**Hand-over note: visit to the regional education authority**

The authority lends equipment to pupils who are ill at home for months. It wants a telepresence robot. The pupil drives it round the classroom, appears on a 10 inch portrait screen on its mast, and looks up and down. A teacher folds it and carries it to the next building. The purchase is a joint tender for 2,000 robots a year.

What they asked for:

- Standing: at most 300 mm wide and 420 mm long, to pass between desks. Middle of the screen 850 to 1,100 mm above the floor.
- Folded: within 700 x 300 x 300 mm, by one adult without tools. At most 7.5 kg.
- Children stand close by. The mast must stay where it is let go. Latched, any fold must hold 15 N m.
- A 5 N push on the screen's top edge must not knock the robot over.
- At least 0.65 m/s on the level, ramps of 5 degrees, and door sills of 12 mm, some with square edges. It must stop short of a downward stair.
- The view must tilt at least 25 degrees up and down.
- 10 hours on a charge, and recharged within 8.
- It must use our present floor dock: 19 V, 3 A, two sprung pins 50 mm apart that reach a surface 25 to 35 mm above the floor, and a 38 kHz infrared beacon. Wall adapters have a 5.5 x 2.1 mm plug.
- Repair earns points: a caretaker changes the battery with hand tools, and a broken mast part must not condemn its neighbours.
- Dry rooms only.

Bids over EUR 1,500 are excluded, which leaves us about EUR 600 for parts and assembly.

We machine, mould plastics, work sheet metal and assemble in house. Regular suppliers do castings, forgings, extrusions, rubber, springs, tube bending, welding, plating, die cutting and circuit boards.

## Design

## What the classroom asks

At 6.5 kg the robot weighs 64 N. Three cases size it:

- **Push on the screen.** 5 N at 1.1 m is 5.5 N m at the floor.
- **Latched folds.** 15 N m each, for somebody leaning on the mast while the base is held.
- **Ramp.** 64 × sin 5° = 5.6 N, and about 2 N of rolling drag.

## Getting a metre of mast into 300 mm

The first three are sized for the lowest screen allowed, with its middle at 850 and the head's top at 980 mm; the last has its middle at 970.

| Mast | Folded | Verdict |
|---|---|---|
| One fold at the foot, pivot at 115 mm | 865 mm long | over 700 |
| One fold halfway up | about 550 mm high | over 300 |
| Three-stage telescope | about 625 mm high with the head | over 300 |
| Two folds, into a Z | about 615 long, 265 high | chosen |

The lower tube folds 72° rearward into a channel in the shell. The upper tube folds 150° forward over it. Motors for these folds would need over 5 N m and their own gearing; the EUR 600 rules them out, so the mast folds by hand.

## Standing still when pushed

| Base | Problem |
|---|---|
| Two balancing wheels | falls when the power goes |
| Two wheels and a front castor | weight is about 38 mm ahead of the axle: 64 × 0.038 / 1.1 = 2.2 N tips it back |
| The same, weight moved to 86 mm ahead | holds 5 N, but over half the load leaves the driven tyres |
| With a rigid tail castor | at the foot of a 5° ramp it lifts the tyres, unless it yields 114 × tan 5° = 10 mm |
| With a sprung, damped tail wheel, 13 mm of lift | chosen |

On the tail's stop the weight acts about 120 mm ahead of the tail wheel, so the top edge takes 64 × 0.12 / 1.1 = 7 N straight backward. The tail is an omni wheel, which rolls sideways when the robot turns.

## Two folds that neither drop nor open

**Knee.** A zinc disc with ten tapered teeth slides from the fork into the tongue. 15 N m at 12.7 mm radius is 1,180 N, or 118 N a tooth and about 14 MPa on the flanks. The 5° taper takes up play. A knob pulls the disc out against its spring. A bought 7 N m friction cartridge holds the upper mast, which weighs (0.9 × 0.47 + 0.5 × 0.2) × 9.8 = 5 N m when level.

**Foot.** A 6 mm square bar stands in notches of two steel cheeks, 26 mm from the pivot: 15 / 0.026 = 577 N, half on each cheek. Two cork linings give about 4 N m of friction against the 3 N m of the folded mast. A rod leads from the bar to a button inside the knee, which only the folded knee uncovers. So the knee must fold first.

## Four axes

| Axis | Needs | Has | Carried by |
|---|---|---|---|
| Each wheel | 7.6 N × 0.065 / 2 = 0.25 N m on the ramp | 0.4 N m rated | two 6901 bearings, so sills don't load the gearbox |
| Head tilt | 0.9 kg × 9.8 × 0.085 m = 0.75 N m at 30° forward | 3.2 N m servo, clutch near 2 N m | bushed pivots on both sides |
| Knee | 5 N m free, 15 latched | 7 N m, toothed disc | 8 mm pin and the cartridge's shaft |
| Foot | 3 N m free, 15 latched | 4 N m, bar | 8 mm spindle in two bushes |

At 107 rpm the 130 mm wheels give 0.73 m/s. The clutch saves the servo when a child forces the head.

## Seeing the stair in time

Only the tyres brake, and braking shifts load to the castor. On a floor of friction 0.4 that leaves about 1.4 m/s²: 0.73² / (2 × 1.4) = 190 mm, plus 40 mm of delay. Two range sensors therefore watch the floor 330 mm ahead of the castor, in line with the tyres. Five short-range sensors look down ahead of the castor, and ahead of and behind each tyre. In reverse, on slopes, or when a range sensor loses the floor, speed drops to 0.2 m/s.

## Ten hours from a pack the caretaker can reach

Screen 8.3 W, servo 1.6, controller and sensors 0.8 and wheels 0.7 make 11.4 W. A bought 11.1 V, 10.5 Ah pack holds 116 Wh: 10.2 hours. At 2 A it fills in about 6 hours. It lies low between castor and axle and comes out below, behind a cover with four screws.

## What 2,000 a year makes sensible

Shells repay moulds at this number. Sheet parts don't repay press tools, so they are laser-cut. One extrusion die serves both tubes.

| Pieces | Material | Process and what it asks |
|---|---|---|
| Top shell, tray, covers, tail panel, hubs | ABS | moulded; 1° draft on walls, 0.6° on ribs and bosses |
| Nose band | infrared-passing PC | moulded; sensors look through it |
| Head and neck shells | PC-ABS | moulded, parted on their seams |
| Socket, knee fork and tongue | PA6-GF30 | moulded with slides; bearing seats reamed in the knee |
| Mast tubes | aluminium 6063-T6 | extruded, sawn, drilled, anodised |
| Chassis, motor brackets, foot cheeks | S235 steel, 4 and 3 mm | laser-cut; brackets and cheeks folded |
| Tail arm, range and tilt brackets | DC01 steel, 2 mm | laser-cut, folded |
| Axles, pins, spindle, tilt shaft, pawl rod | free-cutting steel | turned |
| Bearing housings | aluminium 6061-T6 | turned; flange face, bearing seat and groove in one chucking |
| Tail guide, lock guide | acetal | moulded; other pieces slide in them dry |
| Lock disc | zinc | die-cast, bore reamed |
| Tyres | TPU | moulded over the hubs |
| Pads, anchors | foam | cut from sheet |

The extrusion varies, so the tubes are pressed dry over crush ribs and screwed. Nothing is glued there, and they come apart again.

Bought: tablet screen unit, gearmotors, servo, castor, omni wheel, damper, friction cartridge, bearings, bushes, battery, sensors and connectors. These spare us tools and approvals that the price can't carry.

## Leads through three joints

Three six-core leads, one each for foot, knee and head, meet in latched connectors, so each is changed with its own joint. The foot's lead runs round the hub inside the socket. The knee's draws 52 mm from a retractile length in the upper tube.

## Building it, and opening it again

1. Build drives, tail guide and the complete foot with its lower tube, and bolt them to the chassis.
2. Fit sensors and contacts to the tray, then chassis and main board. Plug the base's leads.
3. Add wheels and tail, lower the shell along the mast, and screw it from below. Then the pack goes in from below.
4. Latch the leads and add knee, upper tube, neck and head.

## Check against the brief

- **Standing size:** met; 270 x 376 mm over the rear switch and fuse cap, screen's middle at 970 mm.
- **Folded size:** met; about 270 x 615 x 265 mm.
- **Mass:** met on the estimate of 6.5 kg; three more cells add 460 × 3 / 9 = 150 g, and the new castors and wider nose add to that; to be weighed.
- **Mast stays where let go:** met by calculation if the knee is folded first; friction to be tested. Missed if somebody opens the knee while the foot stands between its notches: up to about 12 N m then overcomes the linings' 4. The rod must also work a catch that keeps the knee folded past 120°, where the linings still hold, until the bar is in a notch. It must not hold the knee at the full 150°, or the head meets the floor as the foot comes up.
- **15 N m latched:** the two latches hold it by calculation; the moulded joints around them are to be tested.
- **5 N on the screen:** met straight backward, 7 N; missed diagonally forward, where about 4 N tips it over one tyre and the castor. Width alone would cure that only at over 340 mm, which would not pass the desks. The nose needs two castors, far enough apart to put the tipping line at least 95 mm from the weight however they swivel (64 × 0.095 / 1.1 = 5.5 N), and a downward sensor ahead of each. It must widen for them, within the base's 270 mm. Narrowly missed diagonally backward too: over one tyre and the tail on its stop, the line is about 85 mm from the weight, 64 × 0.085 / 1.1 = 4.9 N. The weight must move about 15 mm forward, before the castors are placed.
- **Speed and ramp:** met; 0.73 m/s, 0.25 of 0.4 N m.
- **12 mm sills:** missed where the edge is square. The 31 mm castor can't climb it. It takes a larger diameter on a raised seat, as the motors leave the chassis no room to rise. That size, the motors' torque and the tyres' grip at the edge have to be worked out: from a standstill it takes a friction of √(65² − 53²) / 53 = 0.7. Until then those sills need a bevel. Bevelled ones are to be tested.
- **Stair:** met by calculation, 230 of 330 mm; to be tested on polished floors.
- **View:** met, 30° each way.
- **10 hours:** reached by calculation when new, with 2% to spare, if it drives a tenth of the time; missed once the pack has aged. A 14 Ah pack behind a wider cover must replace it: worn to 80%, it lasts 155 × 0.8 / 11.4 = 10.9 hours. Its twelve cells are about 122 mm wide, where nine take 94. A window for them would leave 6 mm of the chassis beside each motor bracket instead of 20, and 15 N m on the mast would load that with 15,000 / (2 × 6.3 × 4² / 6) = 450 MPa; S235 yields at 235. So the chassis has to be worked out anew round the pack. The 11.4 W are still to be measured.
- **Recharge:** met, about 6 hours; about 6.4 with the larger pack, charged at 2.5 A.
- **Dock and adapter:** met; contacts 50 mm apart, 30 mm above the floor, two 38 kHz receivers in the tail panel and a 5.5 x 2.1 mm jack.
- **Repair:** met for the battery, and for the mast. Pairs glued for good would have to be changed together, so the pawl's button is screwed to its rod, and the knee's window keeps it from turning. The linings of foot and clutch are stuck with hot melt, which lets go when warmed; its shear stays under 1 MPa. The clutch's springs also press it with 2.2 MPa: if they squeeze out 0.1 mm, they lose a tenth of their force, and the clutch still holds 2 × 0.9 = 1.8 N m, where the head needs 0.75. The screen's foam cushions peel off.
- **Cost:** not costed, so the EUR 600 isn't shown; parts and assembly have to be priced before the bid. The hand-folded mast, the shared extrusion, laser-cut steel and bought drives serve it.

Also open: if the knee is folded fully with the foot still raised, the head clears the floor only when it looks up. The knee's catch must also bar the last 15° of its fold while the foot is raised: a level head meets the floor 8° before the end, one that looks fully down 14°. There is no emergency button; the main switch cuts all drives.

Open points, which the model that follows still lacks:

- **Before release:** the knee's catch; the wider nose and its new castors with their sensors, tried on square sills, uneven floors and stairs met at an angle; the bigger battery, with the chassis round it; the weight further forward.

design.py (build123d, millimetres) builds the pieces and their assembly, and ends with product, the parts list, where each made piece names the folder of its shop programs. Its other words: bodies: what moves as one, the first standing still; joins: how the copies of a body hold; joints: a tree, each at 0 in the pose drawn; after: joints that move first; holds_by: the pair that keeps a setting, or hand, or load; stops: copies that meet at the end of a range; followers: pushed along until they touch; rolls: how it runs on the floor; springs: their two ends; cables: drawn only; order: each copy with the way it comes from, and how far; show: about six seconds of the product at work; along: threaded on before the wire is fixed; yearly: how many are made in a year; spec: the ratings, loads, sizes and flows of such a product; drives: what moves each axis; tools: tool points with their payload. Part 1 of 4:

FILE: design.py
"""Folding telepresence robot: a two-wheeled base, a mast that folds into a Z, and a nodding 10 inch screen."""

import functools
import math

from build123d import *


# The origin lies on the floor under the middle of the drive axle; the nose points to -y.
DRAFT = 1  # degrees, on moulded walls
PIN_DRAFT = 0.6  # degrees, on ribs, bosses and bores
GAP = 0.2  # between mouldings

# Top shell
WALL = 2.5
RIM_Z, BELT_Z, CROWN_Z = 32, 66, 200
# Right half of the plan at three heights: nose (7 points), side of the wheel arch (2)
PLANS = {
    RIM_Z: [(0, -220), (35, -216), (67, -199), (91, -168), (99, -132), (102, -118), (105, -108), (135, -86), (135, 86), (104, 100), (99, 124), (88, 144), (72, 152)],
    BELT_Z: [(0, -219), (35, -215), (66.5, -198), (90, -167.5), (99, -126), (104, -104), (113, -94), (134, -83), (134, 83), (103, 97), (98, 123), (87, 143.5), (71.5, 151)],
    CROWN_Z: [(0, -152), (20, -150), (40, -137), (58, -114), (75, -88), (91, -62), (111, -38), (130.5, -20), (130.5, 20), (104, 40), (86, 76), (70, 104), (50, 116)],
}
# Height of the deck: a row for each y, a column for each x
DECK_X = (0, 35, 70, 105, 140)
DECK = {
    -240: (92, 90, 86, 79, 70),
    -200: (107, 105, 102, 94, 82),
    -160: (122, 120, 115, 106, 92),
    -120: (137, 134, 126, 116, 103),
    -80: (150, 146, 137, 127, 118),
    -40: (162, 158, 148, 142, 140),
    0: (172, 168, 157, 150, 150),
    40: (180, 176, 163, 148, 140),
    80: (183, 179, 165, 140, 118),
    120: (181, 177, 160, 130, 100),
    160: (174, 170, 150, 118, 88),
}
SPOILER = {64: (174, 169, 153, 122, 84), 76: (192, 187, 170, 136, 92), 160: (188, 183, 163, 124, 80)}  # the raised tail
SHOULDER_R, SPOILER_IN = 4, 2
NOSE_FACET = [(-214.3, 73), (-196.2, 107.1), (-165, 118.8)]  # y and z of the flat that runs up the middle of bevel and deck
CREASE, CREASE_HEADING = [(0.8, 0), (-0.6, -7), (-4, 0), (-1, 1.4)], 130  # the scored line at the foot of each wheel arch: depth and width of its section
CHANNEL_W, CHANNEL_Z, CHANNEL_DRAFT = 64, 96, 2  # takes the folded mast
WELL_W, WELL_FRONT, WELL_BACK, WELL_CORNER = 79, -163, -94, 5  # the opening round the socket
WELL_BEVEL, WELL_BEVEL_Z, WELL_BEVEL_RISE = 40, 115.5, 18  # round its rim: angle from upright, and the height and slope of its lower edge
BUMPER, BUMPER_Y, BUMPER_Z = (8, 3), 70, 170  # rubber pads keep the folded mast off the channel's paint
NUT_NOTCH = 7.3
ARCH_R = 69
LAMP_XS, LAMP_Y, LAMP_Z, LAMP_BOARD_Z, LAMP_SCREW_X = (-10, 0, 10), -177, 108.5, 104.6, 18
# Screws that close the base: x, y, height of the joint, height of the shell's inside
SHELL_POSTS = [(s * x, y, z, top) for x, y, z, top in ((60, -152, 102, 118), (82, 58, 134, 154), (24, 122, 82, 94)) for s in (-1, 1)]

# Nose band and tail panel
BAND_EDGE = [(91, 62), (68, 78), (62, 78), (45, 75), (24, 73.5), (0, 73)]  # x and z of its upper edge
BAND_FOCUS = -128  # its edges point to this y
LAP, LAP_T = 4, 1.6  # the lap behind the top shell
PANEL_W, PANEL_TOP = 132, 64
PANEL_Z, SWITCH_X, FUSE_X, JACK_X = 50.5, -49, 38, 54
RECEIVER, RECEIVER_X, RECEIVER_Y, TUNNEL_L, TUNNEL_SPLAY = (6, 7.4, 5.5), 9, -3, 8, 5.5  # each dock receiver looks out to its own side
EYE_X, EYE_Z, EYE_HOLE = 7.5, 3.6, 5  # lamp and receiver of an obstacle board, and their holes in the tail panel

# Tray
TRAY_T, LIP_H, LIP_T, LIP_IN = 2.5, 6, 2, 4.5
TRAY_TOP = RIM_Z + TRAY_T
FENCE_X, FENCE_Y, FENCE_T, FENCE_TOP, FENCE_END_TOP, FENCE_END_X = 95, 68, 2.6, 86, 58, 129  # the walls of a wheel well
CASTOR_Y, CASTOR_SWING = -160, 59
TAIL_SLOT = [(16.5, 38, 4), (16.5, 122, 3), (11.5, 127, 3), (11.5, 137, 4)]  # right half of the opening for the tail's arm and wheel
CHASSIS_POSTS = [(s * x, y) for x, y in ((62, -118), (58, 70)) for s in (-1, 1)]
DROP_SENSORS = [(0, -202, 0)] + [(s * 110, y, heading) for s in (-1, 1) for y, heading in ((-77.5, 180), (77.5, 0))]  # x, y, heading: ahead of the castor, ahead of and behind each tyre
DROP_Z, DROP_PITCH, DROP_WINDOW = 43, 19, (13.8, 8)
DROP_EYE_X, DROP_FIN = 3.8, 1.4  # lamp and receiver stand to either side of a fin
OBSTACLE_SENSORS = [(0, -203, 0), (-60, -180, -42), (60, -180, 42), (0, 134, 180)]  # x, y, heading
OBSTACLE_Z, OBSTACLE_PITCH = 55, 36
CONTACT_X, CONTACT_Y = 25, 44
COVER, COVER_WALL, COVER_BOSS, COVER_SCREW = (124, 76), 1.8, 9.5, (56, 24)  # the battery's cover, flush in the tray

CONTACT_D, CONTACT_T, CONTACT_L, TERMINAL_T, CONTACT_WASHER_T = 12, 2, 10, 0.8, 0.8
CONTACT_SEAT, CONTACT_HOLE = 6, 5.9  # the seat is knurled, so that the stud stands still under its nut

# Drive
AXLE_Z, WHEEL_D, TYRE_W, WHEEL_X = 65, 130, 35, 114.5
HUB_D, HUB_W, HUB_FACE, HUB_SEAT, HUB_RIBS = 116, 32, 14, 6, 6
HUB_CAP_D, HOOK_R, HOOK_W, HOOK_T, BARB = 36, 13.8, 6, 1.3, 0.8
MOTOR_X, MOTOR_OFF, MOTOR_RING, MOTOR_BOSS = 74, 7, 31, 12  # 37 mm gearbox: six M3 on a 31 circle, 6 mm D shaft
MOTOR_SCREWS = (30, 150, 210, 330)
HOUSING_L, HOUSING_D, FLANGE_D, FLANGE_T, HOUSING_PCD, HOUSING_SCREWS = 25, 30, 46, 3.3, 38, (30, 150, 270)
BEARING_BORE, BEARING_D, BEARING_W, BEARING_AT = 12, 24, 6, 11  # 6901; measured from the bracket's outer face
BEARINGS_L = 2 * BEARING_W  # a pair takes the wheel's overhang off the gearbox
AXLE_FROM, AXLE_L, AXLE_COLLAR, AXLE_FLAT, AXLE_BORE_L, SET_SCREW_AT = 3.5, 39.9, 15, 11, 17, 4.5  # the wheel's washer seats on the axle after squeezing the hub by 0.1
BRACKET_W, BRACKET_FOOT, BRACKET_TOP = 58, 40, 26
BRACKET_SCREWS = [(x, y) for x in (44, 57) for y in (-20, 20)]
CASTOR_D, CASTOR_W, CASTOR_TRAIL, CASTOR_RISE, CASTOR_HEAD, CASTOR_STEM = 31, 13, 11, 11, 24, 15
CASTOR_TURN = -35  # from +x

# The tail wheel touches the floor and trails on an arm, which lifts 13: the foot of a 5 degree ramp asks 10, a bevelled door sill 12.7
TAIL_WHEEL_D, TAIL_WHEEL_W, ROLLER_D, ROLLER_L, ROLLERS = 40, 21.6, 10, 15.4, 8  # an omni wheel: it rolls sideways when the robot turns
TAIL_PIVOT_Y, TAIL_PIVOT_Z, TAIL_SWING, TAIL_PIN_D, TAIL_PLAY = 56, 27, 13, 5, 0.1
ARM_L, ARM_W, ARM_T, ARM_TOP, ARM_BACK, ARM_NOSE, ARM_EYE = 58, 26, 2, 10, 5, 15, 6  # from its pivot: the web's top, the flanks' top and their front end
ARM_WEB = (11, 41.1)  # the web's rear edge meets the guide at full lift
TOWER_Y, TOWER_BORE, TOWER_WALL, TAIL_NOTCH = 86, 19.2, 2, 28
TAIL_FLANGE, TAIL_FLANGE_Y, TAIL_SCREW, TAIL_EAR_T = (50, 57, 3), 67.5, (20, 60, 90), 3
PLUNGER_L, PLUNGER_PLAY, PLUNGER_TIP, PLUNGER_CONE, PLUNGER_FLOOR, PLUNGER_BORE = 27, 0.3, 10, 16, 3.4, 15.4
TAIL_SPRING = (1.5, 15, 6, 34, 32)  # wire, outside, coils, free and fitted length
DAMPER_D, DAMPER_L, DAMPER_ROD, DAMPER_STROKE = 10, 30, 2.5, 8

# Chassis and what stands on it
CHASSIS_T, PLATE, PLATE_BEND = 4, 3, 3
CHASSIS_Z = CASTOR_D + CASTOR_RISE
CHASSIS_TOP = CHASSIS_Z + CHASSIS_T
CHASSIS = [(40, -184, 8), (52, -172, 8), (52, -142, 4), (88, -136, 10), (88, -33, 6), (70, -33, 4), (70, 111, 8)]  # right half
BATTERY, BATTERY_Y, BATTERY_WINDOW = (94, 68, 36), -66, (100, 74)  # nine cells in two layers; the pack goes in from below, through the chassis
PAD, PAD_SQUEEZE = (84, 28, 3), 1
STRAP_W, STRAP_T, STRAP_SCREW_X, STRAP_END = 30, 1, 59, 65
SADDLE_XS = (-39, 18, 39)  # the leads cross the strap in these
# Two range sensors look through the nose band at the floor, 330 ahead of the castor and in line with the tyres
RANGE_X, RANGE_Y, RANGE_HEADING, RANGE_DIP = 24, -174, 17, 13
RANGE_BODY, RANGE_EARS, RANGE_PITCH = (29.5, 13, 13.5), (44.5, 7.5, 1.5), 37  # Sharp GP2Y0A21
RANGE_T, RANGE_FOOT, RANGE_STEM, RANGE_AT, RANGE_HEAD, RANGE_SCREW = 2, 16, 22, 27, 10, (-10, 6)
BOARD_T = 1.6
MAIN_BOARD, MAIN_Y, MAIN_HOLES, MAIN_NOTCH, STANDOFF_L = (140, 78), 71, (128, 66), (37, 36.5), 16
DROP_BOARD, DROP_BOARD_Y, DROP_PLUG_Y, OBSTACLE_BOARD, LAMP_BOARD, LAMP_PLUG_Y = (26, 14), 2, 5.8, (43, 12), (44, 16), 4.6
CONTACT_WINDOW = (14, 30)
# Sockets on the main board: poles, pitch, x, y, turn. The pitch tells JST's series: PH 2, XH 2.5, VH 3.96
SOCKETS = {"battery": (3, 3.96, -48, 30, 0), "jack": (2, 2.5, -30, 32, 0), "dock": (2, 2.5, -38, -33, 0), "right motor": (6, 2.5, 11, -33, 0), "left motor": (6, 2.5, -13, -33, 0),
           "mast": (6, 2, 31, -33, 0), "left drop": (6, 2.5, -65, -12, 90), "right drop": (6, 2.5, 65, 3, 90), "obstacle": (6, 2.5, 65, -17, 90), "tail": (6, 2.5, 32, 33, 0),
           "lamps": (4, 2.5, 65, 20.5, 90), "range": (4, 2.5, 49, -33, 0)}
PLUG_H = 10

# Mast: an extrusion with a flat stripe between two slanted facets, front and back
TUBE_W, TUBE_D, TUBE_WALL, STRIPE, FACET, TUBE_R = 54, 40, 2, 12, 7.5, 4
GROOVE = (11, 0.5)  # down the front stripe
CROWN = 0.1  # draft across the stripe of a moulding
CRUSH_R, CRUSH = 0.8, 0.18  # crush ribs stand so far proud of the tube's wall, and so take up the extrusion's 0.3 across the flats
LEAN, FOOT_Y, FOOT_Z, LOWER_L = 18, -132, 115, 397
FOOT_OFF, KNEE_OFF = 8, 16  # the tube lies ahead of the foot's axis and behind the knee's
FOOT_FOLD, KNEE_FOLD = 90 - LEAN, 150

# Foot
SOCKET_TOP, SOCKET_W, SOCKET_WALL, DRUM_R = 48, 64, 3, 26
SOCKET_SEAT, SOCKET_FLOOR, SOCKET_SCREWS, SOCKET_LAND, SOCKET_RIB_YS = 20, 8, (29, 41.5), 10, (-15, -7)
SOCKET_WASHER, CLINCH_NUT = (4.3, 12, 1), (7.9, 2, 5.4, 0.9)  # ISO 7093 M4; body and shank of a self-clinching M4 nut
RIB = 2.8  # wall of the glass-filled pieces
SOCKET_PLAY, OUTLET_ANGLE = 0.25, -53  # round the tube at its seat, between the crush ribs; the cable's way out of the drum, from +y toward +z
PIVOT_D, PIN_PLAY, BAR_PLAY = 8, 0.05, 0.1
LINING_T, FOOT_LINING_D, BUSH_T, BUSH_L = 1, 50, 1, 5.5  # friction linings; flange and length of the plain bushes
CHEEK_GAP, CHEEK_R, CHEEK_FOOT, CHEEK_BOLTS = SOCKET_W + 2 * LINING_T, 33.5, 19, [(45, -17), (45, 17)]
FOOT_BOLTS = [(s * x, FOOT_Y + y) for s in (-1, 1) for x, y in CHEEK_BOLTS]
# The pawl is a bar across the socket that stands in a notch of both cheeks, raised and folded. A rod leads up the tube to its button, which the raised knee covers
PAWL_BAR, PAWL_PLAY, PAWL_L, PAWL_R, PAWL_TRAVEL = 6, 0.2, CHEEK_GAP + 2 * PLATE, 26, 4.5
ROD_D, ROD_X, ROD_RELIEF, ROD_PILOT, TUBE_NOTCH = 4, -9.5, (2.2, 1.2), (2.3, 14), (8, 10)  # the pilot runs in the spring's peg, and keeps the pawl centred
PAWL_SPRING, PAWL_PEG = (0.7, 7, 6, 20, PAWL_R - PAWL_BAR / 2 - SOCKET_FLOOR), (5.2, 9.5)
BUTTON, BUTTON_TOP, BUTTON_SEAT = (11, 7, 14), 8.6, 11.5  # its top lies so far past the knee's axis, and the rod goes so far in
CABLE_WAY, SOCKET_WAY = (14.6, 7), (11, -13.5)  # a window that passes the mast cable's plug, 13.8 x 4.5, and its place in the socket's floor

# Knee
LOWER_CUFF, UPPER_CUFF, BARREL_R, BARREL_END_R, BARREL_HALF = 46, 50, 18, 16.5, 32
TUBE_SCREW_AT, SCOOP = 14, 5
SPIGOT_L, SPIGOT_WALL, INSERT_PAD, TONGUE_HALF, SWEEP_GAP = 32, 1.6, (10, 12.2), 12.8, 0.3
SPIGOT_PLAY, CRUSH_Y = 0.3, 6.5  # round the spigot, between its crush ribs
INSERT_D, INSERT_L, INSERT_LAND = 5, 3.5, 8  # a knurled M4 insert is moulded in, flush in a land that bears on the tube's wall
KNEE_WAY_X, KNEE_WAY_Y, GRIP_T = 5.5, 19.6, 3  # the cable's window behind the barrel
BRAKE_D, BRAKE_X, BRAKE_L, BRAKE_SHAFT, BRAKE_SHAFT_X, KNURL = 16, 14.6, 15, 10, 4.5, 0.04  # the friction cartridge in the right ear, whose knurl stands proud of its reamed seat
BRAKE_SEAT = BRAKE_X + BRAKE_L - 1  # its flange stops here
BRAKE_WINGS, BRAKE_CORNERS = (26, 2, 12), 13  # span, thickness and length of the wings that key its body; its shaft has a square, turned to this across the corners
DRIVER_D, DRIVER_T, DRIVER_X, DRIVER_SLOTS, DRIVER_ROOT = 30, 4, 8.5, 6, 11  # the steel disc on that square, whose slots take ribs of the tongue
TEETH, TOOTH_ROOT, TOOTH_TIP, LANDS = 12, 11.4, 14, (90, 270)
LAND_R, TOOTH_CLEAR = 10.2, 0.3  # the lands of the fork take the guide's screws
DISC_T, DISC_X, DISC_WEB, LOCK_TRAVEL, COLLAR = 8, -8.5, 3, 5.5, (11, 1.5)
TOOTH_TAPER, DISC_SPARE = 5, 1.2  # the teeth wedge without play; the disc may seat this much deeper
KNEE_PIN_END, KNEE_THREAD_L, THREAD_RELIEF = 3, 6, (3.9, 1.2)
GUIDE_T, GUIDE_SINK, GUIDE_SCREW_R, CAP_T, CAP_SCREW_R = 3, 1.4, 13.2, 3.4, 12.8
KNOB_D, KNOB_X, KNOB_L, KNOB_CREST, KNOB_UNDERCUT = 32, -37.2, 8.5, 4.5, 1.5
KNOB_INSERT_D = 6  # an M5 insert, moulded in
LOCK_SPRING = (1.1, 15, 5, 34, 20.5)

# Neck and head
TILT_Z, TILT_AHEAD, TILT_RANGE, TILT_STOP = 865, 12, 30, 33  # the axis lies ahead of the tube's middle
NECK_W, NECK_CHIN_W, NECK_DROP, NECK_WALL = 80, 44, 44, 2.2
NECK_R, NECK_BACK, NECK_TOP, TUBE_END = 23.5, 45, 30, -17  # from the tilt axis
NECK_SCREW_Z, NECK_BOLT, NECK_SLOT = -27.5, (20, 18.5), (23, 34)
EAR_R, EAR_HUB_R, LUG_R, LUG_HALF = 20, 11.4, 12.8, 30  # the bracket's ears stop on a lug each, from this radius and so many degrees to a side
SERVO_X, SERVO_EAR_T = -13.6, 2.5
SERVO_HOLES = [(y, z) for y in (-14.65, 34.85) for z in (-5, 5)]  # standard servo: 49.5 x 10
SPLINE = (25, 5.3, 5.9)  # 25-tooth servo spline
SHAFT_D, SHAFT_L, SHAFT_FLANGE, SHAFT_CORNERS, SHAFT_FLANGE_T, SHAFT_X = 10, 17.5, 22, 24, 1.7, 43  # the flange is a hexagon
LINING_HOLE, LINING_SEAT, TILT_PIN_L, YOKE_T, YOKE_BEND, YOKE_LOW, YOKE_HIGH = 12, 0.7, 11, 2, 2, -14, 44
CLUTCH_WASHER, CLUTCH_SPRING, CLUTCH_SPRINGS, SHOULDER_L = (40, 1.5), (0.7, 0.81), 5, 12  # DIN 2093 A 12.5 in series: thickness, and height at 575 N
CLUTCH_STACK = LINING_T + YOKE_T + CLUTCH_WASHER[1]
SHAFT_PILOT = SHOULDER_L - CLUTCH_STACK - CLUTCH_SPRINGS * CLUTCH_SPRING[1]  # the shoulder screw seats here, and so sets the springs
YOKE_X = SHAFT_X + LINING_T + YOKE_T
YOKE_SCREWS = [(x, z) for x in (-30, 30) for z in (-9, 35)]
HEAD_W, HEAD_H, HEAD_R, HEAD_TOP, WINDOW, WINDOW_Y = 162, 260, 10, 1100, (143, 237), 1.5
HEAD_T, HEAD_AHEAD, HEAD_WALL, HEAD_SEAM, BEZEL_T = 20, 28, 2, 12, 1.6
HEAD_EDGE = [(0, 11), (2, 6), (6, 1.8), (HEAD_SEAM, 0)]  # height and inset of the back's rounded edge
SCREEN = (149, 242, 7.5)  # 10.1 inch screen unit
HEAD_SCREWS = [(x, y) for x in (-55, 55) for y in (-124.8, 124.8)]
CUSHIONS, CUSHION_D, CUSHION_T, CUSHION_Z = [(x, y) for x in (-56, 56) for y in (-98, 98)], 18, 2, 9.5
SPEAKER, SPEAKER_Y, SPEAKER_PITCH = (50, 30, 6), 55, 60
HEAD_BOARD, HEAD_BOARD_Y, HEAD_BOARD_T, HEAD_BOARD_PITCH, HEAD_BOSS_Z = (80, 52), -24, 1, 72, 7.5
HEAD_PLUGS = {"mast": (18, -21.6, 0), "servo": (2, -21.6, 0), "screen": (-27, 21.6, 180), "speaker": (10, 21.6, 180)}  # x, y and turn on the head board
ANCHOR_T, ANCHOR_X, KNEE_ANCHOR_AT, MAST_CABLE = 8, 14, (10, 2), 4  # foam plugs hold the mast's connectors, in the top of the tube and in the fork's spigot
CONNECTOR, CONNECTOR_PLUG = (8, 16, 15), (5.8, 14, 7)  # JST PA: the receptacle, and what stands out of its plug, which passes every window
CABLE_HOLE = (17, 6, 13, 24)  # x, height over the tilt axis, width, length


UP, DOWN = (Align.CENTER, Align.CENTER, Align.MIN), (Align.CENTER, Align.CENTER, Align.MAX)
SIDES = (-1, 1)


def tan(degrees):
    return math.tan(math.radians(degrees))


def radial(r, degrees):
    return r * math.cos(math.radians(degrees)), r * math.sin(math.radians(degrees))


def mirrored(half):
    """A whole outline from its right half, which runs anticlockwise."""
    return half + [(-p[0], *p[1:]) for p in reversed(half) if p[0]]


def inset(points, by):
    """An anticlockwise outline, moved inward; the radii of its corners follow."""
    moved = []
    for before, point, after in zip(points[-1:] + points[:-1], points, points[1:] + points[:1]):
        a, b, c = (Vector(*p[:2]) for p in (before, point, after))
        u, v = (b - a).normalized(), (c - b).normalized()
        to = b + Vector(-u.Y - v.Y, u.X + v.X) * (by / (1 + u.dot(v)))
        moved.append((to.X, to.Y, *(max(r - math.copysign(1, u.cross(v).Z) * by, 0.3) for r in point[2:])))
    return moved


def outline(points, plane=Plane.XY):
    """A sketch through corners (x, y) or (x, y, radius)."""
    with BuildSketch(plane) as sketch:
        with BuildLine():
            Polyline([p[:2] for p in points], close=True)
        make_face()
        for x, y, r in (p for p in points if len(p) > 2):
            fillet(sketch.vertices().sort_by_distance((x, y, 0))[0], r)
    return sketch.sketch


def box_corners(w, h, r=0, at=(0, 0)):
    return [(at[0] + a * w / 2, at[1] + b * h / 2, *([r] if r else [])) for a, b in ((1, -1), (1, 1), (-1, 1), (-1, -1))]


def drafted(points, plane, high, draft=DRAFT, mode=Mode.ADD):
    """Extrudes an outline with draft: it narrows as it leaves the plane, to either side."""
    loft([outline(points, plane), outline(inset(points, abs(high) * tan(draft)), plane.offset(high))], ruled=True, mode=mode)


def post(d, high, draft=PIN_DRAFT, mode=Mode.ADD):
    """A boss or cored hole of diameter d at the current locations, which narrows toward its far end; a negative height goes down."""
    tip = d / 2 - abs(high) * tan(draft)
    Cone(*((d / 2, tip) if high > 0 else (tip, d / 2)), abs(high), align=UP if high > 0 else DOWN, mode=mode)


def turned(profile, plane=Plane.XY, mode=Mode.ADD):
    """Revolves corners (radius, height) about the plane's normal."""
    revolve(outline(profile, Plane(plane.origin, plane.x_dir, -plane.y_dir)), Axis(plane.origin, plane.z_dir), mode=mode)


def spot(x, y, z, heading):
    return Location((x, y, z), (0, 0, heading))


# ---------------------------------------------------------------- the skin of the base


def plan(z, depth):
    """The shell's outline at one of its three heights, depth under the skin."""
    p = inset(mirrored(PLANS[z]), depth)
    with BuildSketch(Plane.XY.offset(z)) as sketch:
        with BuildLine():
            add(Edge.make_spline(p[-6:] + p[:7], parameters=[-175, -158, -140, -108, -70, -35, 0, 35, 70, 108, 140, 158, 175]))
            Polyline(p[6:10])
            add(Edge.make_spline(p[9:13], parameters=[0, 28, 52, 70]))
            Line(p[12:14])
            add(Edge.make_spline(p[13:17], parameters=[0, 18, 42, 70]))
            Polyline(p[16:20])
        make_face()
    return sketch.sketch


@functools.cache
def flanks(depth):
    """The upright skirt, and the bevel that leans in above it."""
    with BuildPart() as body:
        loft([plan(z, depth) for z in PLANS], ruled=True)
    return body.part


def facet(k, depth):
    """The plane of the nose's flat on the bevel (0) or the deck (1), depth under the skin."""
    (y0, z0), (y1, z1) = NOSE_FACET[k : k + 2]
    return Plane((0, y0 + depth * (1 - k), z0), (1, 0, 0), (0, z0 - z1, y1 - y0)).offset(-depth * k)


@functools.cache
def nose(depth):
    """The flanks with the flat up their middle."""
    with BuildPart() as body:
        add(flanks(depth))
        split(bisect_by=facet(0, depth), keep=Keep.BOTTOM)
    return body.part


def deck(rows, depth, ruled=False):
    """All that lies under the deck through these rows, depth under the skin."""
    ys, sections = list(rows), []
    for i, y in enumerate(ys):
        top = []
        for k, x in enumerate(DECK_X):
            y0, y1, k0, k1 = ys[max(i - 1, 0)], ys[min(i + 1, len(ys) - 1)], max(k - 1, 0), min(k + 1, len(DECK_X) - 1)
            along, across = (rows[y1][k] - rows[y0][k]) / (y1 - y0), (rows[y][k1] - rows[y][k0]) / (DECK_X[k1] - DECK_X[k0])
            top.append((x, rows[y][k] - depth * math.hypot(1, along, across)))
        top = [(-x, z) for x, z in top[:0:-1]] + top
        with BuildSketch(Plane.XZ.offset(-y)) as section:
            with BuildLine():
                add(Edge.make_spline(top, parameters=[x for x, z in top]))
                Polyline(top[-1], (DECK_X[-1], 0), (-DECK_X[-1], 0), top[0])
            make_face()
        sections.append(section.sketch)
    with BuildPart() as body:
        loft(sections, ruled=ruled)
    return body.part


def well_bevel(corners, depth):
    """The flare round the rim of the socket's well, depth under the skin; it climbs with the deck."""
    sections = []
    for rise in (-1 - depth, 6):
        slope = Plane(Location((0, WELL_FRONT, WELL_BEVEL_Z + rise), (WELL_BEVEL_RISE, 0, 0)))
        flared = inset(corners, -1 - 1.3 * depth - rise * tan(WELL_BEVEL))
        sections.append(outline([(x, (y - WELL_FRONT) * math.hypot(1, tan(WELL_BEVEL_RISE))) for x, y in flared], slope))
    with BuildPart() as flare:
        loft(sections, ruled=True)
    return flare.part


@functools.cache
def shell_body(depth):
    """The solid form of the top shell with the mast's channel, depth under the skin."""
    with BuildPart() as spoiler:
        add(deck(SPOILER, depth, ruled=True))
        add(flanks(depth + SPOILER_IN), mode=Mode.INTERSECT)
    with BuildPart() as body:
        add(deck(DECK, depth))
        add(flanks(depth), mode=Mode.INTERSECT)
        crease = body.faces().sort_by(Axis.Z)[-1].edges()
        fillet([crease.sort_by(Axis.Y)[0], crease.sort_by(Axis.X)[0], crease.sort_by(Axis.X)[-1]], SHOULDER_R - depth)  # nose and wheel arches
        for k in (0, 1):
            split(bisect_by=facet(k, depth), keep=Keep.BOTTOM)
        add(spoiler.part)
        for s in SIDES if depth == 0 else ():
            score = [Vector(*corner).rotate(Axis.Z, CREASE_HEADING) for corner in CREASE]
            loft([outline([(s * (PLANS[z][6][0] + p.X), PLANS[z][6][1] + p.Y) for p in score], Plane.XY.offset(z)) for z in (RIM_Z, BELT_Z)], ruled=True, mode=Mode.SUBTRACT)
        well = [(WELL_W / 2 - WELL_CORNER, WELL_FRONT), (WELL_W / 2, WELL_FRONT + WELL_CORNER), (WELL_W / 2, WELL_BACK - WELL_CORNER), (CHANNEL_W / 2, WELL_BACK)]
        drafted(inset(mirrored(well + [(CHANNEL_W / 2, 170)]), -depth), Plane.XY.offset(CHANNEL_Z - depth), CROWN_Z - CHANNEL_Z, -CHANNEL_DRAFT, Mode.SUBTRACT)
        add(well_bevel(mirrored(well), depth), mode=Mode.SUBTRACT)
    return body.part


def band_window(grow):
    """The notch for the nose band; its edges stand square to the skirt."""
    bow = [(y, x) for x, y in PLANS[RIM_Z][:4]]
    sections = []
    for at in (PLANS[RIM_Z][0][1] - 10, BAND_FOCUS - 12):
        edge = []
        for x, z in [(BAND_EDGE[0][0] + 0.5, RIM_Z - 5)] + BAND_EDGE:
            (y0, x0), (y1, x1) = next(pair for pair in zip(bow, bow[1:]) if x <= pair[1][1] + 0.5)
            y = y0 + (y1 - y0) * (x - x0) / (x1 - x0)
            turn = math.atan2(x, BAND_FOCUS - y) + (grow / 100 if x > BAND_EDGE[2][0] else 0)
            edge.append((math.tan(turn) * (BAND_FOCUS - at), z + grow * (z > RIM_Z)))
        sections.append(outline(mirrored(edge), Plane.XZ.offset(-at)))
    with BuildPart() as window:
        loft(sections, ruled=True)
    return window.part


def panel_outline(grow):
    return mirrored([(PANEL_W / 2 + grow + 0.8, RIM_Z - 5), (PANEL_W / 2 + grow, PANEL_TOP + grow, 4 + grow)])


@functools.cache
def shell_hollow():
    """The room inside the top shell, with its notches and holes, less its bosses."""
    with BuildPart() as hollow:
        add(shell_body(WALL))
        for x, y, z, top in SHELL_POSTS:
            with Locations((x, y, z)):
                post(7, top + 3 * (top > CHANNEL_Z) - z, -PIN_DRAFT, Mode.SUBTRACT)
                post(2.9, top - z - 1)
        with Locations(*[(s * LAMP_SCREW_X, LAMP_Y, LAMP_BOARD_Z) for s in SIDES]):
            post(4.8, 10, -PIN_DRAFT, Mode.SUBTRACT)
            post(1.8, 6.5)
        with Locations(*[(x, LAMP_Y, LAMP_Z - 2) for x in LAMP_XS]):
            post(3.3, 12)
        add(band_window(0))
        extrude(outline(panel_outline(0), Plane.XZ.offset(-140)), -20)
        for s in SIDES:  # wheel arches
            with BuildSketch(Plane.YZ.offset(s * (WHEEL_X + TYRE_W / 2 - 6))):
                with BuildLine():
                    foot, knee = ARCH_R + (AXLE_Z - RIM_Z + 5) * tan(4), radial(ARCH_R, 4)
                    Polyline((-knee[0], AXLE_Z + knee[1]), (-foot, RIM_Z - 5), (foot, RIM_Z - 5), (knee[0], AXLE_Z + knee[1]))
                    ThreePointArc((knee[0], AXLE_Z + knee[1]), (0, AXLE_Z + ARCH_R), (-knee[0], AXLE_Z + knee[1]))
                make_face()
            extrude(amount=s * 15)
        well = mirrored([(WELL_W / 2 - WELL_CORNER - 1, WELL_FRONT + 1), (WELL_W / 2 + 0.4, WELL_FRONT + WELL_CORNER + 2.4), (WELL_W / 2 + 0.4, WELL_BACK - WELL_CORNER - 2.4), (CHANNEL_W / 2 - 1, WELL_BACK - 1)])
        drafted(well, Plane.XY.offset(CHANNEL_Z - WALL - 1), WALL + 2)
        notch = mirrored([(NUT_NOTCH + 0.8, CHANNEL_Z - 2 * WALL - FOOT_Z), (NUT_NOTCH, NUT_NOTCH, NUT_NOTCH - 1)])  # passes the nut of the mast's pivot
        extrude(outline([(FOOT_Y + p[0], FOOT_Z + p[1], *p[2:]) for p in notch], Plane.YZ.offset(WELL_W / 2 - 1)), 2 * WALL + 1)
    return hollow.part


def make_top_shell():
    with BuildPart() as shell:
        add(shell_body(0))
        add(shell_hollow(), mode=Mode.SUBTRACT)
    return shell.part


def make_nose_band():
    with BuildPart() as face:
        add(nose(0))
        add(band_window(-GAP), mode=Mode.INTERSECT)
    with BuildPart() as relief:
        add(nose(WALL))
        add(band_window(-LAP), mode=Mode.INTERSECT)
    with BuildPart() as band:
        add(nose(WALL + GAP))  # the lap
        add(band_window(LAP), mode=Mode.INTERSECT)
        add(face.part)
        add(relief.part, mode=Mode.SUBTRACT)
        add(nose(WALL + GAP + LAP_T), mode=Mode.SUBTRACT)
        split(bisect_by=Plane.XY.offset(TRAY_TOP))
    return band.part


def tunnel(s, wide, high, splay, z):
    """A section of a dock receiver's tunnel, splayed to its own side."""
    return outline(box_corners(wide + splay, high, at=(s * (RECEIVER_X + splay / 2), RECEIVER_Y)), Plane.XY.offset(z))


def tunnels():
    """The inner wall of each hides the other side from its receiver: only straight behind the robot do both see the dock's beacon."""
    with BuildPart() as bores:
        for s in SIDES:
            loft([tunnel(s, 4, 5, 0, -TUNNEL_L), tunnel(s, 4.4, 6.4, TUNNEL_SPLAY, 0)])
    return bores.part


def make_tail_panel():
    low, high = TRAY_TOP + GAP - PANEL_Z, PANEL_TOP - PANEL_Z

    def shape(grow, bottom=low):
        return mirrored([(PANEL_W / 2 + grow + 0.6, bottom), (PANEL_W / 2 + grow, high + grow, max(4 + grow, 1))])

    with BuildPart() as panel:
        extrude(outline(shape(-GAP)), -WALL - GAP)
        extrude(outline(shape(LAP / 2), Plane.XY.offset(-WALL - GAP)), -LAP_T)
        extrude(outline(shape(-2.5, low - 1), Plane.XY.offset(-WALL)), -WALL, mode=Mode.SUBTRACT)
        for x, d in ((SWITCH_X, 20), (FUSE_X, 12.2), (JACK_X, 12.2)):
            with Locations((-x, 0)):
                Hole(d / 2)
        with Locations((0, OBSTACLE_Z + EYE_Z - PANEL_Z)), GridLocations(2 * EYE_X, 0, 2, 1):
            Hole(EYE_HOLE / 2)
        for s in SIDES:
            loft([tunnel(s, RECEIVER[0] + 2.6, RECEIVER[1] + 2.6, 0, -TUNNEL_L - 3), tunnel(s, RECEIVER[0] + 2.9, RECEIVER[1] + 2.9, 3.5, -WALL)])
            extrude(tunnel(s, *RECEIVER[:2], 0, -TUNNEL_L), -3, mode=Mode.SUBTRACT)
        add(tunnels(), mode=Mode.SUBTRACT)
    return panel.part


def post_bores():
    """The wells through which the closing screws go up the tray's posts, and the cores of its tall bosses."""
    with BuildPart() as bores:
        for x, y, z, top in SHELL_POSTS:
            with Locations((x, y, z - WALL)):
                post(7.6, RIM_Z - 1 - z + WALL, -PIN_DRAFT)
        for x, y, heading in OBSTACLE_SENSORS:
            with Locations(spot(x, y, RIM_Z - 1, heading)), GridLocations(OBSTACLE_PITCH, 0, 2, 1):
                post(2.6, OBSTACLE_Z - RIM_Z - 8)
    return bores.part


def make_tray():
    rim, floor = Plane.XY.offset(RIM_Z), Plane.XY.offset(TRAY_TOP)
    with BuildPart() as sills:
        add(band_window(-GAP))
        extrude(outline(panel_outline(-GAP), Plane.XZ.offset(-140)), -20)
        add(flanks(0), mode=Mode.INTERSECT)
    with BuildPart() as lip:
        add(flanks(LIP_IN))
        split(bisect_by=floor.offset(LIP_H), keep=Keep.BOTTOM)
        loft([plan(RIM_Z, LIP_IN + LIP_T + 0.3), Pos(0, 0, 2 * LIP_H) * plan(RIM_Z, LIP_IN + LIP_T)], mode=Mode.SUBTRACT)
    with BuildPart() as tray:
        add(flanks(WALL + 2 * GAP))
        add(sills.part)
        split(bisect_by=floor, keep=Keep.BOTTOM)
        add(lip.part)
        for s in SIDES:  # wheel wells and their fences
            fence = [(FENCE_X - FENCE_T, -FENCE_Y - FENCE_T), (FENCE_END_X, -FENCE_Y - FENCE_T), (FENCE_END_X, FENCE_Y + FENCE_T), (FENCE_X - FENCE_T, FENCE_Y + FENCE_T)]
            drafted([(s * x, y) for x, y in fence][::s], rim, FENCE_TOP - RIM_Z, PIN_DRAFT)
            drafted(box_corners(WHEEL_D, 2 * FENCE_Y, at=(s * (FENCE_X + WHEEL_D / 2), 0)), rim, FENCE_TOP - RIM_Z, -PIN_DRAFT, Mode.SUBTRACT)
            drafted(box_corners(WHEEL_D, 4 * FENCE_Y, at=(s * (FENCE_X + 2 + WHEEL_D / 2), 0)), Plane.XY.offset(FENCE_END_TOP), FENCE_TOP - FENCE_END_TOP, -PIN_DRAFT, Mode.SUBTRACT)
            extrude(outline(mirrored([(HOUSING_D / 2 + 1, AXLE_Z - HOUSING_D / 2 - 1, HOUSING_D / 2 - 1), (HOUSING_D / 2 + 3, FENCE_TOP + 1)]), Plane.YZ.offset(s * FENCE_X)), 5, both=True, mode=Mode.SUBTRACT)
            drafted(box_corners(2.2, 7, at=(s * (PANEL_W / 2 - 1), PLANS[BELT_Z][-1][1] - LIP_IN - 3)), floor, PANEL_TOP - 6 - TRAY_TOP, 1.7 - PIN_DRAFT)  # backs the tail panel
        drafted(inset(mirrored(TAIL_SLOT), -LIP_T), rim, CHASSIS_Z - RIM_Z - 3, PIN_DRAFT)
        drafted(mirrored(TAIL_SLOT), rim, CHASSIS_Z - RIM_Z, -PIN_DRAFT, Mode.SUBTRACT)
        with Locations((0, CASTOR_Y, RIM_Z)):  # the castor swings in this collar
            post(CASTOR_SWING + 2 * LIP_T, CHASSIS_Z - RIM_Z - 3)
            post(CASTOR_SWING, CHASSIS_Z - RIM_Z, -PIN_DRAFT, Mode.SUBTRACT)
        for x, y, z, top in SHELL_POSTS:
            with Locations((x, y, z)):
                post(11.6, TRAY_TOP - z, -PIN_DRAFT)
                Cylinder(1.9, 2 * WALL, align=DOWN, mode=Mode.SUBTRACT)
        with Locations(*[(x, y, CHASSIS_Z) for x, y in CHASSIS_POSTS]):
            post(7.5, TRAY_TOP - CHASSIS_Z, -PIN_DRAFT)
            post(2.9, RIM_Z - CHASSIS_Z, mode=Mode.SUBTRACT)
        hatch = box_corners(*COVER, 5, (0, BATTERY_Y))
        drafted(inset(hatch, -0.3 - LIP_T), floor, 3)  # a rim round the battery's cover
        drafted(inset(hatch, -0.3), rim, LIP_H, -DRAFT, Mode.SUBTRACT)
        for x, y, heading in DROP_SENSORS:  # chimneys shade the drop sensors
            place = Plane(spot(x, y, RIM_Z, heading))
            drafted(box_corners(DROP_WINDOW[0] + 3.4, DROP_WINDOW[1] + 3.4, 2), place, DROP_Z - RIM_Z - 2, PIN_DRAFT)
            with Locations(spot(x, y, DROP_Z, heading)), GridLocations(DROP_PITCH, 0, 2, 1):
                post(4.8, TRAY_TOP - DROP_Z, -PIN_DRAFT)
                post(1.8, -7, mode=Mode.SUBTRACT)
            drafted(box_corners(*DROP_WINDOW, 0.6), place, DROP_Z - RIM_Z, -PIN_DRAFT, Mode.SUBTRACT)
            drafted(box_corners(DROP_FIN, DROP_WINDOW[1] + 2), place, DROP_Z - RIM_Z - GAP, PIN_DRAFT)  # keeps the lamp's light off its receiver
        for x, y, heading in OBSTACLE_SENSORS:  # a fin parts each lamp from its receiver
            drafted(box_corners(1.9, 5, at=(0, -OBSTACLE_BOARD[1] / 2 - 3)), Plane(spot(x, y, TRAY_TOP, heading)), OBSTACLE_Z + 7 - TRAY_TOP, PIN_DRAFT)
            with Locations(spot(x, y, OBSTACLE_Z, heading)), GridLocations(OBSTACLE_PITCH, 0, 2, 1):
                post(5, TRAY_TOP - OBSTACLE_Z, -PIN_DRAFT)
                post(1.8, -7, mode=Mode.SUBTRACT)
        with Locations(*[(s * CONTACT_X, CONTACT_Y, TRAY_TOP) for s in SIDES]):
            Hole(CONTACT_HOLE / 2, TRAY_T)
        add(post_bores(), mode=Mode.SUBTRACT)
    return tray.part


def cover_wells():
    with BuildPart() as wells:
        with Locations((0, 0, CHASSIS_Z - RIM_Z - WALL)), GridLocations(2 * COVER_SCREW[0], 2 * COVER_SCREW[1], 2, 2):
            post(6.2, RIM_Z + WALL - CHASSIS_Z, -PIN_DRAFT)
    return wells.part


def make_battery_cover():
    """A tub in which the pack is offered up to its strap; its wall enters the window of the chassis."""
    tub, floor = box_corners(BATTERY[0] + 0.6, BATTERY[1] + 0.6, 1), Plane.XY.offset(TRAY_T)
    with BuildPart() as cover:
        drafted(box_corners(*COVER, 5), Plane.XY, TRAY_T)
        drafted(inset(tub, -COVER_WALL), floor, CHASSIS_TOP - TRAY_TOP, PIN_DRAFT)
        drafted(tub, floor, CHASSIS_TOP - TRAY_TOP, -PIN_DRAFT, Mode.SUBTRACT)
        with Locations((0, 0, CHASSIS_Z - RIM_Z)), GridLocations(2 * COVER_SCREW[0], 2 * COVER_SCREW[1], 2, 2):
            post(COVER_BOSS, TRAY_TOP - CHASSIS_Z, -PIN_DRAFT)
            Hole(1.7, WALL)
        add(cover_wells(), mode=Mode.SUBTRACT)
    return cover.part


def make_charging_contact():
    with BuildPart() as contact:
        turned([(0, -CONTACT_T), (CONTACT_D / 2 - 0.5, -CONTACT_T), (CONTACT_D / 2, 0.5 - CONTACT_T), (CONTACT_D / 2, 0), (CONTACT_SEAT / 2, 0), (CONTACT_SEAT / 2, TRAY_T - 0.3),
                (CONTACT_SEAT / 2 - 0.3, TRAY_T), (2, TRAY_T), (2, CONTACT_L - 0.5), (1.5, CONTACT_L), (0, CONTACT_L)])
    return contact.part


# ---------------------------------------------------------------- chassis and drives


def holes(points, d, z=0):
    """Holes through a flat piece."""
    with Locations(*[(x, y, z) for x, y in points]):
        Cylinder(d / 2, 20, mode=Mode.SUBTRACT)


STANDOFFS = [(x, y) for x, y in box_corners(*MAIN_HOLES, at=(0, MAIN_Y))]
STRAP_SCREWS = [(s * STRAP_SCREW_X, BATTERY_Y) for s in SIDES]
DRIVE_SCREWS = [(s * x, y) for s in SIDES for x, y in BRACKET_SCREWS]
COVER_SCREWS = box_corners(2 * COVER_SCREW[0], 2 * COVER_SCREW[1], at=(0, BATTERY_Y))
TAIL_SCREWS = [(s * TAIL_SCREW[0], y) for s in SIDES for y in TAIL_SCREW[1:]]
RANGE_FEET = [spot(s * RANGE_X, RANGE_Y, CHASSIS_TOP, s * RANGE_HEADING - 90) for s in SIDES]
RANGE_SCREWS = [tuple((foot * Pos(RANGE_SCREW[0], s * RANGE_SCREW[1])).position)[:2] for foot in RANGE_FEET for s in SIDES]
CHASSIS_M4, CHASSIS_M3 = DRIVE_SCREWS + FOOT_BOLTS, STRAP_SCREWS + COVER_SCREWS + TAIL_SCREWS + RANGE_SCREWS


def make_chassis():
    with BuildPart() as chassis:
        extrude(outline(mirrored(CHASSIS)), CHASSIS_T)
        with BuildSketch():
            with Locations(*[(s * CONTACT_X, CONTACT_Y - 8) for s in SIDES]):
                SlotOverall(*CONTACT_WINDOW[::-1], rotation=90)
            with Locations((0, BATTERY_Y)):
                RectangleRounded(*BATTERY_WINDOW, 3)
            with Locations((0, TAIL_PIVOT_Y - ARM_NOSE - 1)):  # the tail's guide hangs in this notch, and its arm rises into it
                RectangleRounded(TAIL_NOTCH, 2 * ARM_L, 2, align=(Align.CENTER, Align.MIN))
        extrude(amount=CHASSIS_T, mode=Mode.SUBTRACT)
        holes([(0, CASTOR_Y)], 8.4)
        holes(CHASSIS_POSTS + CHASSIS_M4, 4)
        holes(STANDOFFS, 4.2)
        holes(CHASSIS_M3, 3)
    return chassis.part


def hexagon(flats):
    return [radial(flats / math.sqrt(3), angle) for angle in range(0, 360, 60)]


# The tail guide stands on the chassis, round the axis of its tower: the arm's pivot, the spring's seat and the damper's end
PLUNGER_Z = TAIL_PIVOT_Z + ARM_TOP
GUIDE_PIVOT = (TAIL_PIVOT_Y - TOWER_Y, TAIL_PIVOT_Z - CHASSIS_TOP)
TAIL_ROOF, DAMPER_TOP = (PLUNGER_Z + PLUNGER_FLOOR + z - CHASSIS_TOP for z in (TAIL_SPRING[4], DAMPER_STROKE + DAMPER_L))


def tower_room():
    """The plunger's bore, and above it the damper's seat with three crush ribs."""
    r, seat = TOWER_BORE / 2, (DAMPER_D + PLUNGER_PLAY) / 2
    with BuildPart() as room:
        turned([(0, 0), (r + 0.4, 0), (r, 0.6), (r - TAIL_ROOF * tan(PIN_DRAFT), TAIL_ROOF), (seat + 0.1, TAIL_ROOF), (seat, DAMPER_TOP), (0, DAMPER_TOP)])
        with BuildPart(mode=Mode.SUBTRACT):
            for angle in range(30, 360, 120):
                crush_rib(*radial(DAMPER_D / 2 + CRUSH_R - CRUSH, angle), DAMPER_TOP, TAIL_ROOF)
    return room.part


def tail_moulding():
    """Its tower holds plunger, spring and damper. Two ears carry the arm, whose nose stops on the wall ahead of them."""
    r, neck, (y, z) = TOWER_BORE / 2 + TOWER_WALL, DAMPER_D / 2 + TOWER_WALL, GUIDE_PIVOT
    front, back, low = y - ARM_NOSE + 0.5, y + ARM_EYE + 1, z - ARM_EYE
    ear_x = ARM_W / 2 - ARM_T - TAIL_EAR_T / 2
    with BuildPart() as ears:
        for s in SIDES:
            drafted(box_corners(TAIL_EAR_T, 2 * ARM_L, at=(s * ear_x, y)), Plane.XY, low, PIN_DRAFT)
        side = [(front + 1, 0), (front + 1.3, z + ARM_BACK), (y - 4, low, 5), (back - 0.5, low, 5), (back, 0)]
        extrude(outline(side, Plane.YZ), ARM_W, both=True, mode=Mode.INTERSECT)
    with BuildPart() as guide:
        drafted(box_corners(*TAIL_FLANGE[:2], 4, (0, TAIL_FLANGE_Y - TOWER_Y)), Plane.XY, TAIL_FLANGE[2])
        turned([(0, 0), (r, 0), (r - 0.3, TAIL_ROOF + WALL, 2), (neck + 0.1, TAIL_ROOF + WALL), (neck, DAMPER_TOP + WALL, 2), (0, DAMPER_TOP + WALL)])
        add(tower_room(), mode=Mode.SUBTRACT)
        add(ears.part)
        drafted(box_corners(ARM_W + 0.4, WALL, at=(0, front + WALL / 2)), Plane.XY, z + ARM_BACK, PIN_DRAFT)
        drafted(box_corners(2 * ear_x, WALL, at=(0, back - WALL)), Plane.XY, z + ARM_BACK, PIN_DRAFT)
        holes([(x, y - TOWER_Y) for x, y in TAIL_SCREWS], 3.4)
    return guide.part


def make_tail_guide():
    with BuildPart() as guide:
        add(tail_moulding())
        with Locations(Plane.YZ), Locations(GUIDE_PIVOT):
            Cylinder((TAIL_PIN_D + TAIL_PLAY) / 2, ARM_W, mode=Mode.SUBTRACT)
    return guide.part


PLUNGER_R = (TOWER_BORE - PLUNGER_PLAY) / 2
PLUNGER_NOSE = (radial(PLUNGER_TIP, PLUNGER_CONE - 90)[0], PLUNGER_TIP + radial(PLUNGER_TIP, PLUNGER_CONE - 90)[1])  # where its round tip runs into the cone
PLUNGER_RIM = PLUNGER_NOSE[1] + (PLUNGER_R - PLUNGER_NOSE[0]) * tan(PLUNGER_CONE)


def make_tail_plunger():
    """A cup for spring and damper. It slides in the tower, and so keeps the arm's side thrust off the damper's rod."""
    taper, bore = PLUNGER_L * tan(PIN_DRAFT), PLUNGER_BORE / 2
    with BuildPart() as plunger:
        with BuildSketch(Plane.XZ):
            with BuildLine():
                TangentArc((0, 0), PLUNGER_NOSE, tangent=(1, 0))
                Polyline(PLUNGER_NOSE, (PLUNGER_R, PLUNGER_RIM), (PLUNGER_R - taper, PLUNGER_L - 0.5), (PLUNGER_R - taper - 0.3, PLUNGER_L), (bore + taper, PLUNGER_L), (bore, PLUNGER_FLOOR), (0, PLUNGER_FLOOR), (0, 0))
            make_face()
        revolve(axis=Axis.Z)
    return plunger.part


def folded(points, thickness, radius, y0, y1):
    """Extrudes a bent strip along y. points: x and z of the corners of its underside, from left to right."""
    turns = [0] + [(Vector(*b) - Vector(*a)).cross(Vector(*c) - Vector(*b)).Z for a, b, c in zip(points, points[1:], points[2:])] + [0]
    under = [(*p, radius + thickness * (turn > 0)) if turn else p for p, turn in zip(points, turns)]
    ahead = [tuple(Vector(*points[0]) * 2 - Vector(*points[1]))[:2]], [tuple(Vector(*points[-1]) * 2 - Vector(*points[-2]))[:2]]
    upper = inset([(-999, 999)] + ahead[0] + under + ahead[1] + [(999, 999)], thickness)[2:-2]
    extrude(outline(under + upper[::-1], Plane.XZ.offset(-y0)), y1 - y0, dir=(0, 1, 0))


ARM_DROP = TAIL_PIVOT_Z - TAIL_WHEEL_D / 2
ARM_HOLES = [(0, 0), (ARM_L, -ARM_DROP)]  # y and z of pivot and axle
ARM_SECTION = [(s * (ARM_W / 2 - ARM_T), z) for s in SIDES for z in (-ARM_DROP - ARM_EYE, ARM_TOP - ARM_T)[::-s]]

def make_tail_arm():
    """A channel, open below; its flanks run on ahead to the pivot and astern to the wheel."""
    (first, last), low, end = ARM_WEB, -ARM_DROP - ARM_EYE, ARM_L + ARM_EYE
    side = [(-ARM_NOSE, ARM_BACK), (-ARM_NOSE, 0, 2), (-4, -ARM_EYE, 6), (ARM_L - 4, low, 6), (end, low, 5.5), (end, low + 2 * ARM_EYE, 5.5),
            (last + 6, ARM_BACK, 6), (last, ARM_BACK), (last, ARM_TOP), (first, ARM_TOP), (first, ARM_BACK)]
    with BuildPart() as arm:
        folded(ARM_SECTION, ARM_T, ARM_T, -ARM_NOSE, end)
        with BuildSketch(Plane.YZ):
            add(outline(side))
            with Locations(*ARM_HOLES):
                Circle((TAIL_PIN_D + TAIL_PLAY) / 2, mode=Mode.SUBTRACT)
        extrude(amount=ARM_W, both=True, mode=Mode.INTERSECT)
    return arm.part


RANGE_SECTION = [(-RANGE_FOOT, 0), (0, 0), radial(RANGE_AT + RANGE_HEAD / 2, 90 - RANGE_DIP)]
RANGE_FACE = Plane(Vector(RANGE_AT, 0, 0).rotate(Axis.Y, RANGE_DIP - 90), (0, 1, 0), Vector(1, 0, 0).rotate(Axis.Y, RANGE_DIP))


def make_range_bracket():
    with BuildPart() as bracket:
        folded(RANGE_SECTION, RANGE_T, RANGE_T, -RANGE_STEM / 2, RANGE_STEM / 2)
        fillet(bracket.edges().filter_by(Axis.Z).group_by(Axis.X)[0], 3)
        extrude(outline(box_corners(RANGE_PITCH + RANGE_HEAD, RANGE_HEAD, 3), RANGE_FACE), -RANGE_T)
        holes([(RANGE_SCREW[0], s * RANGE_SCREW[1]) for s in SIDES], 3.4)
        with Locations(RANGE_FACE), GridLocations(RANGE_PITCH, 0, 2, 1):
            Hole(1.5, RANGE_T)
    return bracket.part


# The face of a drive: x along the robot's y, y upward, z outward
GEARBOX = Location((0, 0, 0), (0, 0, -90))
MOTOR_HOLES = [(GEARBOX * Pos(0, -MOTOR_OFF) * Pos(*radial(MOTOR_RING / 2, a))).position for a in MOTOR_SCREWS]
HOUSING_HOLES = [(GEARBOX * Pos(*radial(HOUSING_PCD / 2, a))).position for a in HOUSING_SCREWS]
BRACKET_FACE = Plane.YZ.offset(MOTOR_X + PLATE).shift_origin((MOTOR_X + PLATE, 0, AXLE_Z - CHASSIS_Z + PLATE))
BRACKET_SECTION = [(MOTOR_X + PLATE - BRACKET_FOOT, 0), (MOTOR_X + PLATE, 0), (MOTOR_X + PLATE, BRACKET_FACE.origin.Z + BRACKET_TOP)]


def make_motor_bracket():
    with BuildPart() as bracket:
        folded(BRACKET_SECTION, PLATE, PLATE_BEND, -BRACKET_W / 2, BRACKET_W / 2)
        fillet(bracket.edges().filter_by(Axis.X).group_by(Axis.Z)[-1], 14)
        fillet(bracket.edges().filter_by(Axis.Z).group_by(Axis.X)[0], 4)
        holes(BRACKET_SCREWS, 4.5)
        with Locations(BRACKET_FACE):
            Hole(MOTOR_BOSS / 2 + 0.15, PLATE)
            with Locations(*MOTOR_HOLES):
                CounterSinkHole(1.7, 3.4, PLATE, 90)
            with Locations(*HOUSING_HOLES):
                Hole(1.5, PLATE)
    return bracket.part


CLIP_GROOVE = (25.2, 1.3)  # DIN 472 24 x 1.2
HOUSING_BORE = [(12.7, 0), (12.2, 0.5), (12.2, BEARING_AT - CLIP_GROOVE[1]), (CLIP_GROOVE[0] / 2, BEARING_AT - CLIP_GROOVE[1]), (CLIP_GROOVE[0] / 2, BEARING_AT), (BEARING_D / 2, BEARING_AT), (BEARING_D / 2, BEARING_AT + BEARINGS_L), (10.5, BEARING_AT + BEARINGS_L), (10.5, HOUSING_L)]


def make_bearing_housing():
    with BuildPart() as housing:
        turned([(FLANGE_D / 2, 0), (FLANGE_D / 2, FLANGE_T), (HOUSING_D / 2, FLANGE_T), (HOUSING_D / 2, HOUSING_L - 0.5), (HOUSING_D / 2 - 0.5, HOUSING_L)] + HOUSING_BORE[::-1])
        holes([radial(HOUSING_PCD / 2, a) for a in HOUSING_SCREWS], 3.4)
    return housing.part


AXLE_SHOULDER = BEARING_AT - AXLE_FROM
AXLE_FLAT_FROM = AXLE_SHOULDER + BEARINGS_L - 0.3


def make_wheel_axle():
    r = BEARING_BORE / 2
    with BuildPart() as axle:
        turned([(0, 0), (AXLE_COLLAR / 2, 0), (AXLE_COLLAR / 2, AXLE_SHOULDER), (r, AXLE_SHOULDER), (r, AXLE_L - 0.5), (r - 0.5, AXLE_L), (0, AXLE_L)])
        turned([(0, 0), (3.3, 0), (3.01, 0.3), (3.01, AXLE_BORE_L), (2.9, AXLE_BORE_L), (2.9, AXLE_BORE_L + 0.55), (0, AXLE_BORE_L + 2.3)], mode=Mode.SUBTRACT)
        turned([(0, AXLE_L - 15.4), (2.1, AXLE_L - 14.1), (2.1, AXLE_L - 11), (2.5, AXLE_L - 11), (2.5, AXLE_L), (0, AXLE_L)], mode=Mode.SUBTRACT)  # M5
        with Locations((0, AXLE_FLAT - r, AXLE_FLAT_FROM)):
            Box(2 * r, r, AXLE_L, align=(Align.CENTER, Align.MIN, Align.MIN), mode=Mode.SUBTRACT)
        with Locations(Location((0, 0, SET_SCREW_AT), (-90, 0, 0))):
            Cylinder(1.5, AXLE_COLLAR, align=UP, mode=Mode.SUBTRACT)  # M3
    return axle.part


HUB_NOSE = MOTOR_X + PLATE + BEARING_AT + BEARINGS_L - WHEEL_X
HUB_BORE, HUB_FLAT = BEARING_BORE + 0.06, AXLE_FLAT - BEARING_BORE / 2 + 0.04
HUB_RIM = [(HUB_D / 2 - 0.3, -HUB_W / 2), (HUB_D / 2, -1.4), (HUB_D / 2 + 2, -1.1), (HUB_D / 2 + 2, 1.1), (HUB_D / 2, 1.4), (HUB_D / 2 - 0.3, HUB_W / 2)]


def make_wheel_hub():
    r = HUB_D / 2
    inside = [(0, HUB_NOSE), (7.7, HUB_NOSE), (7.8, HUB_NOSE + 3), (8.5, HUB_NOSE + 3.5), (8.8, HUB_SEAT - WALL), (17.3, HUB_SEAT - WALL), (17.5, HUB_FACE - WALL), (20, HUB_FACE - WALL), (r - 9, HUB_FACE - WALL - 3), (r - 3, HUB_FACE - 1, 1), (r - 2.5, -HUB_W / 2)]
    face = [(r - 4, HUB_W / 2), (r - 10, HUB_FACE - 3), (20, HUB_FACE), (15.2, HUB_FACE), (15, HUB_SEAT), (0, HUB_SEAT)]
    spoke = [(7.5, -10), (r - 1.5, -4), (r - 1.5, HUB_FACE), (r - 9.5, HUB_FACE - 4), (19.5, HUB_FACE - 1), (16.3, HUB_FACE - 1), (16.3, HUB_SEAT - 1), (7.5, HUB_SEAT - 1)]
    with BuildPart() as rib:
        extrude(outline(spoke, Plane.XZ), 1, both=True)
        drafted(box_corners(2 * HUB_D, 1.7), Plane.XY.offset(HUB_FACE + 1), -HUB_FACE - 12, PIN_DRAFT, Mode.INTERSECT)
    with BuildPart() as hub:
        turned(inside + HUB_RIM + face)
        with PolarLocations(0, HUB_RIBS, 180 / HUB_RIBS):
            add(rib.part)
        with BuildSketch(Plane.XY.offset(HUB_NOSE)):  # D bore
            Circle(HUB_BORE / 2)
            with Locations((0, HUB_FLAT)):
                Rectangle(HUB_BORE, 2, align=(Align.CENTER, Align.MIN), mode=Mode.SUBTRACT)
        extrude(amount=HUB_SEAT - HUB_NOSE, mode=Mode.SUBTRACT)
        turned([(0, HUB_NOSE), (HUB_BORE / 2 + 0.4, HUB_NOSE), (HUB_FLAT - 0.6, HUB_NOSE + 2), (0, HUB_NOSE + 2)], mode=Mode.SUBTRACT)
        with Locations(*[(s * (HOOK_R - 1.5), 0, HUB_SEAT) for s in SIDES]):  # windows for the cap's hooks
            Box(3.2, HOOK_W + 0.4, 2 * WALL, mode=Mode.SUBTRACT)
    return hub.part
